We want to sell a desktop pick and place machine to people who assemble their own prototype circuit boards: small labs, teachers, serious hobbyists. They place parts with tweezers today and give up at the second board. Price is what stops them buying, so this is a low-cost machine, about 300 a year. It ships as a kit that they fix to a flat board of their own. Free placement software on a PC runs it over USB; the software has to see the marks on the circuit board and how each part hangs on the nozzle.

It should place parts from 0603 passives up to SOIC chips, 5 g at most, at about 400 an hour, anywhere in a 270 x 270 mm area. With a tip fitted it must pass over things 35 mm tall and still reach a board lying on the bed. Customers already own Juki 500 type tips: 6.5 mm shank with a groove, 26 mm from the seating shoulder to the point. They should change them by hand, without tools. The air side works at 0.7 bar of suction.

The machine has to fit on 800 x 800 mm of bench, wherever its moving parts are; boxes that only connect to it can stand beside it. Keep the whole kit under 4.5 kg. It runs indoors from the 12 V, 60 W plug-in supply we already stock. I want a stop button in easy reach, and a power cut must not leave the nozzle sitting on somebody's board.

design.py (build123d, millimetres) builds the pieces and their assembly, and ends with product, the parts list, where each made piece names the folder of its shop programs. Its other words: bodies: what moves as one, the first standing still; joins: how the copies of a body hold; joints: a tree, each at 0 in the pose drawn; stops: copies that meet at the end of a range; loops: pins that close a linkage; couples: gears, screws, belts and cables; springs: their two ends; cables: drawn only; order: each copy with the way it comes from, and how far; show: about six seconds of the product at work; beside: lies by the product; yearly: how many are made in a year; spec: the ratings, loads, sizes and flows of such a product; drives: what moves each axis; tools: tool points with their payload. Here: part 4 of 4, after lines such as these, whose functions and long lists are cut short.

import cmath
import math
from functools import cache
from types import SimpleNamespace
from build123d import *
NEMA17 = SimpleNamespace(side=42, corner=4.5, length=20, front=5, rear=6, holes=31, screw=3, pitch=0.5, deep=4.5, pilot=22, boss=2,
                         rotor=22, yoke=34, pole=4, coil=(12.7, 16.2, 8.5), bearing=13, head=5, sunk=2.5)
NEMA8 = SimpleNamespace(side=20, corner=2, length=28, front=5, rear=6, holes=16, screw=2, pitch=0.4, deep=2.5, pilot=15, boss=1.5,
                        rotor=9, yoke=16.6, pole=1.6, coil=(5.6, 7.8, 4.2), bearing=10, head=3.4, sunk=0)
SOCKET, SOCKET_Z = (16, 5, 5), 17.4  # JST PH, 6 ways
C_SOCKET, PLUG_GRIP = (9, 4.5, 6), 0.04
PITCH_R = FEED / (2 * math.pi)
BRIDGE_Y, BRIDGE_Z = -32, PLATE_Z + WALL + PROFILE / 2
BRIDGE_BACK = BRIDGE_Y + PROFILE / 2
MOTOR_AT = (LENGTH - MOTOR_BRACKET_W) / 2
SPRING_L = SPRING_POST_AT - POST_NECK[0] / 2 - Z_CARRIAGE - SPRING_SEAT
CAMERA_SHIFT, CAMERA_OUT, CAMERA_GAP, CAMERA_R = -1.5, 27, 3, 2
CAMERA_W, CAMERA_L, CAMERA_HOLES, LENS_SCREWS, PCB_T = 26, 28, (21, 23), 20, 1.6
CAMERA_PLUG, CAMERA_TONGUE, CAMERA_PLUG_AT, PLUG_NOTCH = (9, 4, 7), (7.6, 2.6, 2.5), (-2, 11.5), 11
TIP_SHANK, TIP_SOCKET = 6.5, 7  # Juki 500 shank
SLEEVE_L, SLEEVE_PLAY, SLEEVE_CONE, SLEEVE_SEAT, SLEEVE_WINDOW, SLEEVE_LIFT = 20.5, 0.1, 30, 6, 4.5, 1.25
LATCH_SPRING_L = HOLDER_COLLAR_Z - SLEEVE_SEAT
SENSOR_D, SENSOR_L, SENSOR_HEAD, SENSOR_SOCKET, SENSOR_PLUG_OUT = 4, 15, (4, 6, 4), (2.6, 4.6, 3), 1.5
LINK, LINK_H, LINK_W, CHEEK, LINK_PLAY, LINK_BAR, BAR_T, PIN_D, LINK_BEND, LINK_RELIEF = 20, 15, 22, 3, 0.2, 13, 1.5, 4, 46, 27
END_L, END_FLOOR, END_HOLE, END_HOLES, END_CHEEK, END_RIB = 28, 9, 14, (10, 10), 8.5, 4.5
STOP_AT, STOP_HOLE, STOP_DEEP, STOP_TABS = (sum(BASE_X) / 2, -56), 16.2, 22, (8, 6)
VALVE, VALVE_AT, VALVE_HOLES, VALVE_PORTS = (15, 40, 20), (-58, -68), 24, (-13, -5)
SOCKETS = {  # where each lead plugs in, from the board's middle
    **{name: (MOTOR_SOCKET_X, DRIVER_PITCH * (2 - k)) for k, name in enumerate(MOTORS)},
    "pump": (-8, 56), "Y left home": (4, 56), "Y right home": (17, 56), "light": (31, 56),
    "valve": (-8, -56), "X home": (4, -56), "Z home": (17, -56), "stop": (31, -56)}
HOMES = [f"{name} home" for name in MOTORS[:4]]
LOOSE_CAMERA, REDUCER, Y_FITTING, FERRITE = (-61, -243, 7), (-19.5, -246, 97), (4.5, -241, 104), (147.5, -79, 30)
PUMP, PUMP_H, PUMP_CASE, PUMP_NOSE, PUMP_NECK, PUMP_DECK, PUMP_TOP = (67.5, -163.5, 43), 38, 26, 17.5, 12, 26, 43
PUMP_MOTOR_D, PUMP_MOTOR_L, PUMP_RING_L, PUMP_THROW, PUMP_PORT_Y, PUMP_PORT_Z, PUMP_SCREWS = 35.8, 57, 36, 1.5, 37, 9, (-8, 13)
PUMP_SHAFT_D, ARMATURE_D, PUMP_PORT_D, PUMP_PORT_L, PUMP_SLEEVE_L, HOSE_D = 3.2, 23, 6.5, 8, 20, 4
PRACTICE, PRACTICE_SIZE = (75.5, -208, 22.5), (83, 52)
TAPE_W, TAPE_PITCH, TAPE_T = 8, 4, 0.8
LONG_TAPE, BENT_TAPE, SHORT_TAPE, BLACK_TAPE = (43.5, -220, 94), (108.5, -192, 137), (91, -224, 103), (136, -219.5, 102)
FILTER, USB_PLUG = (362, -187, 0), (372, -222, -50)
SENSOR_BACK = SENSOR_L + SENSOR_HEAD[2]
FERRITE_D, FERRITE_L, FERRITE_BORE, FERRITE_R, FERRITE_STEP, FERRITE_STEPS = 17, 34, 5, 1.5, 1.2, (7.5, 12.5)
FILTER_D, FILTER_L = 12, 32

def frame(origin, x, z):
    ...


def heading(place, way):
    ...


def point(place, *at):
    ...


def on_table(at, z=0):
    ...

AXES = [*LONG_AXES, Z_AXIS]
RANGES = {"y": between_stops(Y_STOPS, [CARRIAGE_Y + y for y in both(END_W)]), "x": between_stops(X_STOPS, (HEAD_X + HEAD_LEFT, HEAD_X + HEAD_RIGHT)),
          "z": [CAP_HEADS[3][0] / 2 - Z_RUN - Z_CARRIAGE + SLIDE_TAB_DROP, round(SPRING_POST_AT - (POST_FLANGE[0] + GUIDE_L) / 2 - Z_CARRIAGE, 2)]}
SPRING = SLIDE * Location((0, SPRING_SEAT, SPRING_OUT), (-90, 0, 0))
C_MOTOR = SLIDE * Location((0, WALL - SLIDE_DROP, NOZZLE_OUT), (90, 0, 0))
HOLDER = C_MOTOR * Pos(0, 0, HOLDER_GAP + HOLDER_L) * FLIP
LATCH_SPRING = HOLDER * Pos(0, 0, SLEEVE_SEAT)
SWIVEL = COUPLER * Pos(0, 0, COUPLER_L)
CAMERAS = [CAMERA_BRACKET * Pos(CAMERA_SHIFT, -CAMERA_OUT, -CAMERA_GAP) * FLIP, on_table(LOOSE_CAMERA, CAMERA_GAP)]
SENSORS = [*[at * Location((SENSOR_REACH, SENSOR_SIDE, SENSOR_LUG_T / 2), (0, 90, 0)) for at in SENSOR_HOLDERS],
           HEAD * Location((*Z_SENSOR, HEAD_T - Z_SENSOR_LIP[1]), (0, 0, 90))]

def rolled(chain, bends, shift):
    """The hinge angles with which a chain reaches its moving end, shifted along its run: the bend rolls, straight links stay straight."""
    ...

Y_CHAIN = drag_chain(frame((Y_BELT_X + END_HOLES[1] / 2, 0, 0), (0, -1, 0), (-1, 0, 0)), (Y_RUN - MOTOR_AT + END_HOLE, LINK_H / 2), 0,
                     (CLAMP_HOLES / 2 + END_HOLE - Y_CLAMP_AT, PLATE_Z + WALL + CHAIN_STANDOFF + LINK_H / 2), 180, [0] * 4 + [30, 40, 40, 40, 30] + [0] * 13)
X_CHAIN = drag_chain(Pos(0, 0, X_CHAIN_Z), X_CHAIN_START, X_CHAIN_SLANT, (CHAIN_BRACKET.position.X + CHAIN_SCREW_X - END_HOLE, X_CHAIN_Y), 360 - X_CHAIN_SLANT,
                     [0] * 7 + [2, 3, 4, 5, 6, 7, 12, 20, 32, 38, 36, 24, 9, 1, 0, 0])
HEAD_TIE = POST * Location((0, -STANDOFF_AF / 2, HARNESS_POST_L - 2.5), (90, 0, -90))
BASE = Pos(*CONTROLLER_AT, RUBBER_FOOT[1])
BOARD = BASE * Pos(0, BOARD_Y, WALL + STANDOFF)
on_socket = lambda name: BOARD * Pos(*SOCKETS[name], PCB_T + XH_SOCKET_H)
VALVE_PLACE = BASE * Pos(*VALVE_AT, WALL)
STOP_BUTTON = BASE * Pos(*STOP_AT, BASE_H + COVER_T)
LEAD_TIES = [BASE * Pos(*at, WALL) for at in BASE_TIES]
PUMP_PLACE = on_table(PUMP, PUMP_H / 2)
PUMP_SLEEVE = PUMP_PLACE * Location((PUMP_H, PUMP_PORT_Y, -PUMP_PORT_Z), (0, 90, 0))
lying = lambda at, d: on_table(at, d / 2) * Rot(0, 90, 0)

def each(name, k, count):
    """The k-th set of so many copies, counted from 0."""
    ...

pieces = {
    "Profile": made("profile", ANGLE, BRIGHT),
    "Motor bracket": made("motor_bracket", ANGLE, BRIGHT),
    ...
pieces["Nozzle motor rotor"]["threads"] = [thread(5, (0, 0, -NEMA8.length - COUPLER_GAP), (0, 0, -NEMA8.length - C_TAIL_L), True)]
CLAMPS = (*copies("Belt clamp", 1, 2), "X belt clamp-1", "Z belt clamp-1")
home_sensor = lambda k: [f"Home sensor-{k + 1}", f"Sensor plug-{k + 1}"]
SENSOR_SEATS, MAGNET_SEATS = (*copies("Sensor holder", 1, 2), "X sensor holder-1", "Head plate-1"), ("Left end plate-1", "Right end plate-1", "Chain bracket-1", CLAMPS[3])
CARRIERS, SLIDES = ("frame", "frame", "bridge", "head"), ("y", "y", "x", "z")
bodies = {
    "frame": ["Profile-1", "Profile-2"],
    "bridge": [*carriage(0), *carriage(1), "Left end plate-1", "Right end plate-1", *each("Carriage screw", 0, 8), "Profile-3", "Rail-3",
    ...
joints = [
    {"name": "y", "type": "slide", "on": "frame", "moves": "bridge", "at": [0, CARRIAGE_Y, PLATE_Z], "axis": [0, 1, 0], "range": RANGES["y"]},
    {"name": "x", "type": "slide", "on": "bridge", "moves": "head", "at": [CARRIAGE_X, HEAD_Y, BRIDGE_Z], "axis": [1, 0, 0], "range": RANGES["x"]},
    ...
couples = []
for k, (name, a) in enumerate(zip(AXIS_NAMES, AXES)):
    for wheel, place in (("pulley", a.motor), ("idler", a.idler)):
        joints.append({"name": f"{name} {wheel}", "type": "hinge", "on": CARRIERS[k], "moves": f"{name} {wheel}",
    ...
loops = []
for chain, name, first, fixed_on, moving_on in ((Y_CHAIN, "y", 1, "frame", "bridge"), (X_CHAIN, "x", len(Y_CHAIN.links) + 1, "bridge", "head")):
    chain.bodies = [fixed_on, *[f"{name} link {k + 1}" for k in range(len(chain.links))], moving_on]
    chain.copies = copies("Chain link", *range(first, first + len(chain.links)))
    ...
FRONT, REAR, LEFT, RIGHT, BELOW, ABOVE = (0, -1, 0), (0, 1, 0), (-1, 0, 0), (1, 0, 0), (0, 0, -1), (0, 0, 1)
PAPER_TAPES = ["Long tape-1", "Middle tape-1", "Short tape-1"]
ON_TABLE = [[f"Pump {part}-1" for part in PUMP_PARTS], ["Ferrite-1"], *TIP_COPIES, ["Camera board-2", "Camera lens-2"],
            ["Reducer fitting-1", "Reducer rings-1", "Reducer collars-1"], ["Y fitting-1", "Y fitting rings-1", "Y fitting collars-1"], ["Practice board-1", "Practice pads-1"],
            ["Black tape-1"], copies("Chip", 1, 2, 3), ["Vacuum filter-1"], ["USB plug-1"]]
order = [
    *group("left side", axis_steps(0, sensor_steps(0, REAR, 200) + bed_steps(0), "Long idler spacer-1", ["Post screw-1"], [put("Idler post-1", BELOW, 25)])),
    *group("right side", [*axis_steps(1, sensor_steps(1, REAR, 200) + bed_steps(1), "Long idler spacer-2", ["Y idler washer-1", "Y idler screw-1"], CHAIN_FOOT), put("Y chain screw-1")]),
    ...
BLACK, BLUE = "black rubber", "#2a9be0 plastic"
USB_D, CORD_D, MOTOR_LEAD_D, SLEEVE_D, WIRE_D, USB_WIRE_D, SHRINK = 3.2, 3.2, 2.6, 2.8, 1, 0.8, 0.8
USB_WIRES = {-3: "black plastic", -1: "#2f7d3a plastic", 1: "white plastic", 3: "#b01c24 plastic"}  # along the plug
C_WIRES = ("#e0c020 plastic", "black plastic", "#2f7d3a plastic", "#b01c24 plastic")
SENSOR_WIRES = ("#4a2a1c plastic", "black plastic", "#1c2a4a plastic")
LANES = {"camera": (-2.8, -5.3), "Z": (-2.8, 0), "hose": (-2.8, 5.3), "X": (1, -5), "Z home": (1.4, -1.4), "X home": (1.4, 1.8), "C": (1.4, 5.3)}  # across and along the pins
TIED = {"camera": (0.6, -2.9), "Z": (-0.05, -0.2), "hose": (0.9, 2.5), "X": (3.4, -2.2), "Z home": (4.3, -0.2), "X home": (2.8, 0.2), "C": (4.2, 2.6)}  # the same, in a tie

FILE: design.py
ON_BASE = {"Z": (0, 0, 1.3), "X": (0, 3, 1.3), "C": (0, -3, 1.3), "Z home": (0, -1.5, 3.3), "X home": (0, 1.5, 3.3),
           "Y right": (1, -3.1, 1.3), "pump": (1, 0, 1.6), "Y left": (1, 3.1, 1.3), "Y left home": (1, 1.8, 3.5), "Y right home": (1, -1.8, 3.5)}  # which tie, across it, over the base


def cable(d, finish, *stations):
    """Stations are (body, place) or (body, place, direction); without one, the cable heads from the station before to the next."""
    places = [Vector(station[1]) for station in stations]
    chords = [Vector(), *[(b - a) / (b - a).length ** 2 for a, b in zip(places, places[1:])], Vector()]
    ways = [Vector(station[2]) if len(station) > 2 else before + after for station, before, after in zip(stations, chords, chords[1:])]
    return {"d": d, "finish": finish, "through": [[station[0], [round(v, 2) for v in at], [round(v, 3) for v in way.normalized()]]
                                                  for station, at, way in zip(stations, places, ways)]}


def wires(finishes, *stations, twist=0):
    """Single wires side by side round one route, in a shrink sleeve at the board's plug; twist: radians from station to station."""
    leads, step = [{"d": WIRE_D, "finish": finish, "through": []} for finish in finishes], 2 * math.pi / len(finishes)
    side, before = Vector(1, 0, 0), Vector(0, 0, 1)
    for n, (body, at, way) in enumerate(cable(WIRE_D, "", *stations)["through"]):
        ahead = Vector(way)
        side, before = side - (before + ahead) * side.dot(ahead) / (1 + before.dot(ahead)), ahead
        for k, lead in enumerate(leads):
            out = cmath.rect(WIRE_D / 2 / math.sin(step / 2), k * step + n * twist)
            lead["through"].append([body, [round(v, 2) for v in Vector(at) + side * out.real + ahead.cross(side) * out.imag], way])
    return [*leads, cable(SLEEVE_D, BLACK, *stations[:2])]


def on(body, *places):
    return [(body, at) for at in places]


def on_floor(d, *places):
    """Lying on the table, level."""
    turns = [Vector(b) - Vector(a) for a, b in zip([places[0], *places], [*places[1:], places[-1]])]
    return [("frame", (*at, d / 2), way if len(places) > 1 else LEFT) for at, way in zip(places, turns)]


def end(body, place, at, way):
    return body, point(place, *at), heading(place, way)


def section(body, at, along, across, rows=LANES):
    """A cross-section of the harness: x runs toward the head, z along its two rows."""
    along, across = Vector(along).normalized(), Vector(across)
    return body, frame(at, along, across - along * across.dot(along)), rows


def through(chain):
    """From the tie in the fixed end, past its screws, and along the links."""
    return [(chain.bodies[0], chain.fixed * Location((-END_HOLE - END_HOLES[0], -0.1, 0), (0, 0, -10)), TIED),
            (chain.bodies[0], chain.fixed * Location((-END_HOLE, -2.9, 0), (0, 0, -6)), TIED), (chain.bodies[0], chain.fixed * Pos(4, -0.8), LANES),
            *[(body, at * Pos(LINK / 2, 0), LANES) for body, at in zip(chain.bodies[2:], chain.links[1:])]]


Y_CHAIN_X = Y_CHAIN.fixed.position.X
TO_BRIDGE = [section("frame", (322, -181, 5), (-1, -0.1, 0), (0, 1, 0)), *through(Y_CHAIN),
             section("bridge", (Y_CHAIN_X, -42, 66.5), (0, 1, 0.3), (-1, 0, 0)), section("bridge", (Y_CHAIN_X - 1, -21, 74), (-0.15, 1, 0.3), (-1, 0, 0.1)),
             section("bridge", (282, -2, 77), (-1, 0.55, 0), (-0.4, -0.7, 0.5)), section("bridge", (260, -1, 74), (-1, -0.3, -0.15), (0, -0.6, 0.8))]
TO_HEAD = [*TO_BRIDGE, section("bridge", (239, -8, 71), (-1, -0.2, -0.1), (0, -0.2, 1)), *through(X_CHAIN),
           section("head", (8, -7, 71.5), (1, 0.25, 0), (0, 0, 1), TIED), section("head", (26, -3.5, 89), (0.15, -0.15, 1), LEFT, TIED)]
OVER_POST = [*TO_HEAD, section("head", point(HEAD_TIE, 0, 0, 2), (0, -1, 0.27), LEFT, {"camera": (0.4, -2.4), "hose": (1.1, 2), "C": (3, -0.9)})]


def lane(sections, name):
    return [end(body, at, (0, *rows[name]), (1, 0, 0)) for body, at, rows in sections]


def from_plug(name, way):
    """Up out of its plug on the board, and over."""
    at, way = Vector(point(on_socket(name), 0, 0, 1)), Vector(way).normalized()
    return [("frame", at, (0, 0, 1)), ("frame", at + way * 13 + Vector(0, 0, 13), way)]


def from_board(name, way, *over):
    """From its plug to a tie at the base's edge."""
    tie, across, up = ON_BASE[name]
    return [*from_plug(name, way), *on("frame", *over), *[end("frame", LEAD_TIES[tie], (x, across, up), LEFT) for x in (0, -8)]]


def motor_plug(k):
    return end(CARRIERS[k], AXES[k].case, (0, NEMA17.side / 2 + SOCKET[1] + 1.5, -SOCKET_Z), (0, -1, 0))


def sensor_tail(k, body):
    return end(body, SENSORS[k], (0, 0, -SENSOR_BACK - SENSOR_PLUG_OUT), (0, 0, 1))


FILTER_PLACE, FERRITE_PLACE = lying(FILTER, FILTER_D), lying(FERRITE, FERRITE_D)
REAR_SLOT = [("bridge", (x, BRIDGE_BACK - 2.5, BRIDGE_Z - 1.4), LEFT) for x in (110, -170)]
CAMERA_SHEATH = [("head", (25, -80, 121), (-0.65, -0.35, -0.7)), ("head", (15.5, -87, 108.5), (-0.5, -0.4, -0.75))]  # a shrink sleeve ends it
C_SLEEVES = [[("head", (32, -39, 151), (0.1, -0.3, 0.95)), ("head", (27, -49, 173), (-0.5, -0.6, 0.65))],
             [("slide", (-13, -87, 161), (-0.4, -0.3, -0.85)), ("slide", (-18.5, -90, 147), (-0.35, -0.15, -0.95))]]
# The stop button's leads lie in slack on the base, so that the cover can be laid aside with the button wired
STOP_SLACK = [((20, -43, 14), (-1, 0, -0.4)), ((9, -54, 7), (0, -1, -0.3)), ((20, -65, 5), RIGHT), ((31, -65, 5), RIGHT), ((42, -76, 5), FRONT), ((31, -87, 5), LEFT),
              ((-6, -87, 5), LEFT), ((-22, -71, 5), REAR)]
valve_port = lambda y, way: end("frame", VALVE_PLACE, (-VALVE[0] / 2 - 7, y, VALVE[2] / 2), (way, 0, 0))
cables = [
    cable(HOSE_D, BLUE, end("frame", FILTER_PLACE, (0, 0, 0), (0, 0, -1)), *lane(OVER_POST, "hose"),
          *on("head", (21, -35, 121), (27.5, -40, 148), (21, -48, 174), (4, -60, 190)), ("slide", (-14, -75, 187)), end("slide", SWIVEL, (0, 0, 35), (0, 0, -1))),
    cable(HOSE_D, BLUE, end("frame", FILTER_PLACE, (0, 0, FILTER_L), (0, 0, 1)), valve_port(VALVE_PORTS[0], 1)),
    cable(HOSE_D, "clear", valve_port(VALVE_PORTS[1], -1), ("frame", (419, -183, 15), LEFT), *on("frame", (400, -166, 15), (393, -135, 13), (385, -90, 10), (345, -5, 8)),
          *on_floor(HOSE_D, (290, 22), (251, 5), (220, -35), (198, -46), (169, -52), (146, -64)),
          *[end("frame", PUMP_SLEEVE, (0, 0, z), (0, 0, -1)) for z in (PUMP_SLEEVE_L, PUMP_PORT_L)]),
    cable(USB_D, BLACK, end("frame", on_table(USB_PLUG), (0, 0, 4), (-1, 0, 0)), *lane(OVER_POST, "camera"),
          *on("head", (28, -34, 115), (44, -42, 124), (55.5, -56, 135), (46, -71, 137)), *CAMERA_SHEATH),
    cable(USB_D + SHRINK, BLACK, *CAMERA_SHEATH),
    *[cable(USB_WIRE_D, finish, ("head", Vector(CAMERA_SHEATH[1][1]) + Vector(0.3 * x, 0.3 * x, 0), CAMERA_SHEATH[1][2]),
            end("head", CAMERAS[0], (CAMERA_PLUG_AT[0] + x, CAMERA_PLUG_AT[1], -CAMERA_GAP - CAMERA_PLUG[2]), (0, 0, 1))) for x, finish in USB_WIRES.items()],
    *wires(C_WIRES, *from_board("C", (-1, -0.9)), ("frame", (365, -168, 5)), *lane(OVER_POST, "C"),
           ("head", (24, -31, 122)), *C_SLEEVES[0], ("head", (12, -64, 182)), ("head", (-5, -80, 175)), *C_SLEEVES[1],
           end("slide", C_MOTOR, (0, NEMA8.side / 2 - 1.2, -NEMA8.length - C_SOCKET[2] / 2), (0, 0, 1)), twist=1.2),
    *[cable(SLEEVE_D, BLACK, *ends) for ends in C_SLEEVES],

    cable(MOTOR_LEAD_D, BLACK, *from_board("Z", (-0.6, -1), (449, -144, 19)), *on_floor(MOTOR_LEAD_D, (380, -160), (352, -170)), *lane(TO_HEAD, "Z"),
          *on("head", (10, -8, 111)), ("head", (-32, -12, 123), LEFT), ("head", (-43.5, -23.3, 126), (0, -1, 0.25)), motor_plug(3)),
    *wires(SENSOR_WIRES, *from_board("Z home", (-1, -0.5), (475, -152, 33)), ("frame", (372, -166, 6)), *lane(TO_HEAD, "Z home"),
          *on("head", (14, -12, 103), (-1, -22, 105)), sensor_tail(3, "head")),
    cable(MOTOR_LEAD_D, BLACK, *from_board("X", (-0.5, -1), (452, -134, 23)), ("frame", (360, -168, 6)), *lane(TO_BRIDGE, "X"),
          *on("bridge", (236, -11, 60), (212, -17, 52), (168, -19, 53), (138, -20.3, 58.6)), *REAR_SLOT, *on("bridge", (-198, -14, 61), (-217, 5, 72), (-228, 16, 98)),
          ("bridge", (-MOTOR_AT, 17.4, 119.5), (0, 0, 1)), ("bridge", (-MOTOR_AT, 5.9, 130.5), FRONT), motor_plug(2)),
    *wires(SENSOR_WIRES, *from_board("X home", (-1, -0.4), (472, -148, 32)), ("frame", (372, -162, 6)), *lane(TO_BRIDGE, "X home"),
          *on("bridge", (238, -10, 81), (215, -17, 85), (194, -17, 86)), ("bridge", (183, -18.5, 75), BELOW), sensor_tail(2, "bridge")),
    cable(MOTOR_LEAD_D, BLACK, *from_board("Y right", (-1, 0.2)),
          *on_floor(MOTOR_LEAD_D, (394, -42), (378, 30), (385, 130), (370, 295), (328, 322), (311, 298), (329, 274), (339, 250)), ("frame", (332, 233, 2), (-1, -0.8, 0)), motor_plug(1)),
    cable(MOTOR_LEAD_D, BLACK, *from_board("Y left", (-1, -0.3)), *on("frame", (398, -32, 5), (360, 50, 4)),
          *on_floor(MOTOR_LEAD_D, (260, 92), (0, 82), (-220, 80), (-268, 105), (-281, 165), (-300, 194)),
          ("frame", (-323, 202, 1.3), LEFT), ("frame", (-335, 215, 2), REAR), motor_plug(0)),
    *wires(SENSOR_WIRES, *from_board("Y left home", (-1, -0.7), (472, -46, 38)), *on("frame", (402, -32, 7), (364, 54, 4)),
           *on_floor(2.2 * WIRE_D, (260, 96), (0, 86), (-220, 84), (-256, 94)), sensor_tail(0, "frame")),
    *wires(SENSOR_WIRES, *from_board("Y right home", (-1, -0.9), (472, -54, 38)), *on("frame", (399, -40, 8), (368, 56, 6)),
           *on_floor(2.2 * WIRE_D, (325, 92), (292, 100)), sensor_tail(1, "frame")),
    cable(CORD_D, BLACK, *from_board("pump", (-1, -0.9), (470, -50, 33)), *on("frame", (388, -38, 7), (340, 12, 7)), *on_floor(CORD_D, (295, 17), (256, 3), (224, -38), (203, -50)),
          end("frame", FERRITE_PLACE, (0, 0, FERRITE_L), (0, 0, -1)), end("frame", FERRITE_PLACE, (0, 0, 0), (0, 0, -1))),
    *[cable(1.6, "black plastic", end("frame", FERRITE_PLACE, (0, 0.8 * side, 1), (0, 0, -1)), end("frame", PUMP_PLACE, (PUMP_CASE + PUMP_MOTOR_L + 4, 13.25 * side, 0), (-1, 0, 0)))
      for side in (-1, 1)],
    *wires(SENSOR_WIRES[:2], *from_plug("valve", (-1, -0.5)), ("frame", point(VALVE_PLACE, 12, 18, VALVE[2] + 14)), end("frame", VALVE_PLACE, (0, 8, VALVE[2]), (0, 0, -1))),
    *[cable(1.8, "red plastic", end("frame", BOARD, (SOCKETS["stop"][0] + 2.54 * side, SOCKETS["stop"][1] - 3, PCB_T + 4), (0, -1, 0)),
            *[end("frame", BASE, (x, y, z + 1.2 * side), way) for (x, y, z), way in STOP_SLACK],
            end("frame", STOP_BUTTON, (STOP_TABS[0] / 2 * side, 0, 1 - STOP_DEEP - STOP_TABS[1]), (0, 0, 1))) for side in (-1, 1)],
]

SPEED, SHOW_STEP = 167, 9
NOZZLE = point(HOLDER, 0, 0, 0)


def placement():
    steps, at, bends = [], {"x": 0, "y": 0}, {"x": X_CHAIN.bends, "y": Y_CHAIN.bends}

    def travel(x, y):
        start, way = dict(at), {"x": x - NOZZLE[0] - at["x"], "y": y - NOZZLE[1] - at["y"]}
        far = max(map(abs, way.values()))
        count = math.ceil(far / SHOW_STEP)
        for n in range(1, count + 1):
            move = {}
            for name, chain, sign in (("x", X_CHAIN, 1), ("y", Y_CHAIN, -1)):
                move[name] = at[name] = round(start[name] + way[name] * n / count, 2)
                bends[name] = rolled(chain, bends[name], sign * at[name])
                move |= {link: round(new - old, 3) for link, new, old in zip(chain.bodies[1:-1], bends[name], chain.bends)}
            steps.append({"move": move, "seconds": round(far / count / SPEED, 3), "steady": True})

    def dip():
        steps.extend([{"move": {"z": RANGES["z"][0] + 1}, "seconds": 0.5}, {"move": {"z": 0}, "seconds": 0.5}])

    travel(LONG_TAPE[0], LONG_TAPE[1] + 3 * TAPE_PITCH)
    dip()
    travel(*LOOSE_CAMERA[:2])
    steps.append({"move": {"c": 180}, "seconds": 0.6})
    travel(*PRACTICE[:2])
    dip()
    travel(-120, -20)
    steps.append({"move": {"c": 0}, "seconds": 0.4})
    travel(*NOZZLE[:2])
    return steps


HOLDING, C_HOLDING = 0.14, 0.016  # N m; half of it is the working torque
PULL = round(1000 * HOLDING / PITCH_R, 1)

product = {
    "name": "Desktop SMT pick and place machine",
    "yearly": 300,
    "pieces": pieces,
    "bodies": bodies,
    "joints": joints,
    "couples": couples,
    "loops": loops,
    "springs": [{"copy": "Z spring-1", "from": ["slide", point(SPRING, 0, 0, 0)], "to": ["head", point(SPRING, 0, 0, SPRING_L)]},
                {"copy": "Holder spring-1", "from": ["latch", point(LATCH_SPRING, 0, 0, 0)], "to": ["nozzle", point(LATCH_SPRING, 0, 0, LATCH_SPRING_L)]}],
    "stops": [*[{"joint": name, "at": at, "between": [plate, buffer]} for name, plate, k in (("y", "Left end plate-1", 0), ("x", "Head plate-1", 2))
                for at, buffer in zip(RANGES[name], each("Stop buffer", k, 2))],
              {"joint": "z", "at": RANGES["z"][0], "between": ["Z slide-1", "Z idler screw-1"]}, {"joint": "z", "at": RANGES["z"][1], "between": ["Guide seals-4", "Spring post-1"]},
              {"joint": "latch", "at": 0, "between": ["Holder sleeve-1", "Holder ball-1"]}, {"joint": "latch", "at": SLEEVE_LIFT, "between": ["Holder sleeve-1", "Holder screw-1"]}],
    "joins": [*[[f"Home {part}-{k + 1}", seat, "glue"] for part, seats in (("sensor", SENSOR_SEATS), ("magnet", MAGNET_SEATS)) for k, seat in enumerate(seats)],
              # The knurled inserts are melted in, and the plugs hold by their friction latches
              ["Insert-1", CLAMPS[3], "press"], ["Insert-2", "Chain anchor-1", "press"], ["Insert-3", "Chain anchor-1", "press"],
              *[[insert, CLAMPS[k], "press"] for k in range(3) for insert in each("Clamp insert", k, 2)],
              *[[f"Motor plug-{k}", f"Motor socket-{k}", "press"] for k in range(1, 5)], *[[*home_sensor(k), "press"] for k in range(len(HOMES))],
              *[[foot, "Controller base-1", "glue"] for foot in each("Rubber foot", 0, 4)],
              ["Camera plug-1", "Camera board-1", "press"], ["Inlet sleeve-1", "Pump head-1", "press"],
              ["Chain tie-1", "Fixed chain end-1", "tie"], ["Chain tie-2", "Fixed chain end-2", "tie"], ["Head tie-1", "Harness post-1", "tie"],
              ["Lead tie-1", "Controller base-1", "tie"], ["Lead tie-2", "Controller base-1", "tie"],
              # The pads are the practice board's own copper
              ["Practice pads-1", "Practice board-1", "glue"], *[[tape, "Practice pads-1", "rests"] for tape in PAPER_TAPES]],
    "drives": [
        # Both Y motors pull, in step except while homing; the left one is named
        {"joint": "y", "by": ["Motor stator-1", "Motor rotor-1"], "rated": PULL, "peak": 2 * PULL, "speed": SPEED},
        {"joint": "x", "by": ["Motor stator-3", "Motor rotor-3"], "rated": PULL / 2, "peak": PULL, "speed": SPEED},
        {"joint": "z", "by": ["Motor stator-4", "Motor rotor-4"], "rated": PULL / 2, "peak": PULL, "speed": 100},
        {"joint": "c", "by": ["Nozzle motor stator-1", "Nozzle motor rotor-1"], "rated": C_HOLDING / 2, "peak": C_HOLDING, "speed": 720}],
    "tools": [{"on": "Nozzle holder-1", "at": NOZZLE, "payload_kg": 0.005}],
    "cables": cables,
    "order": order,
    "beside": [copy for unit in ON_TABLE for copy in unit] + PAPER_TAPES + ["Inlet sleeve-1"],
    "show": placement(),
    "spec": {"grams": 3340, "volts": 12, "watts": 60,
             # The 0.7 bar are suction
             "flows": [{"of": "air", "bar": 0.7, "in": point(HOLDER, 0, 0, TIP_SOCKET - 1), "out": point(SWIVEL, 0, 0, 34), "bore": 2}]},
}
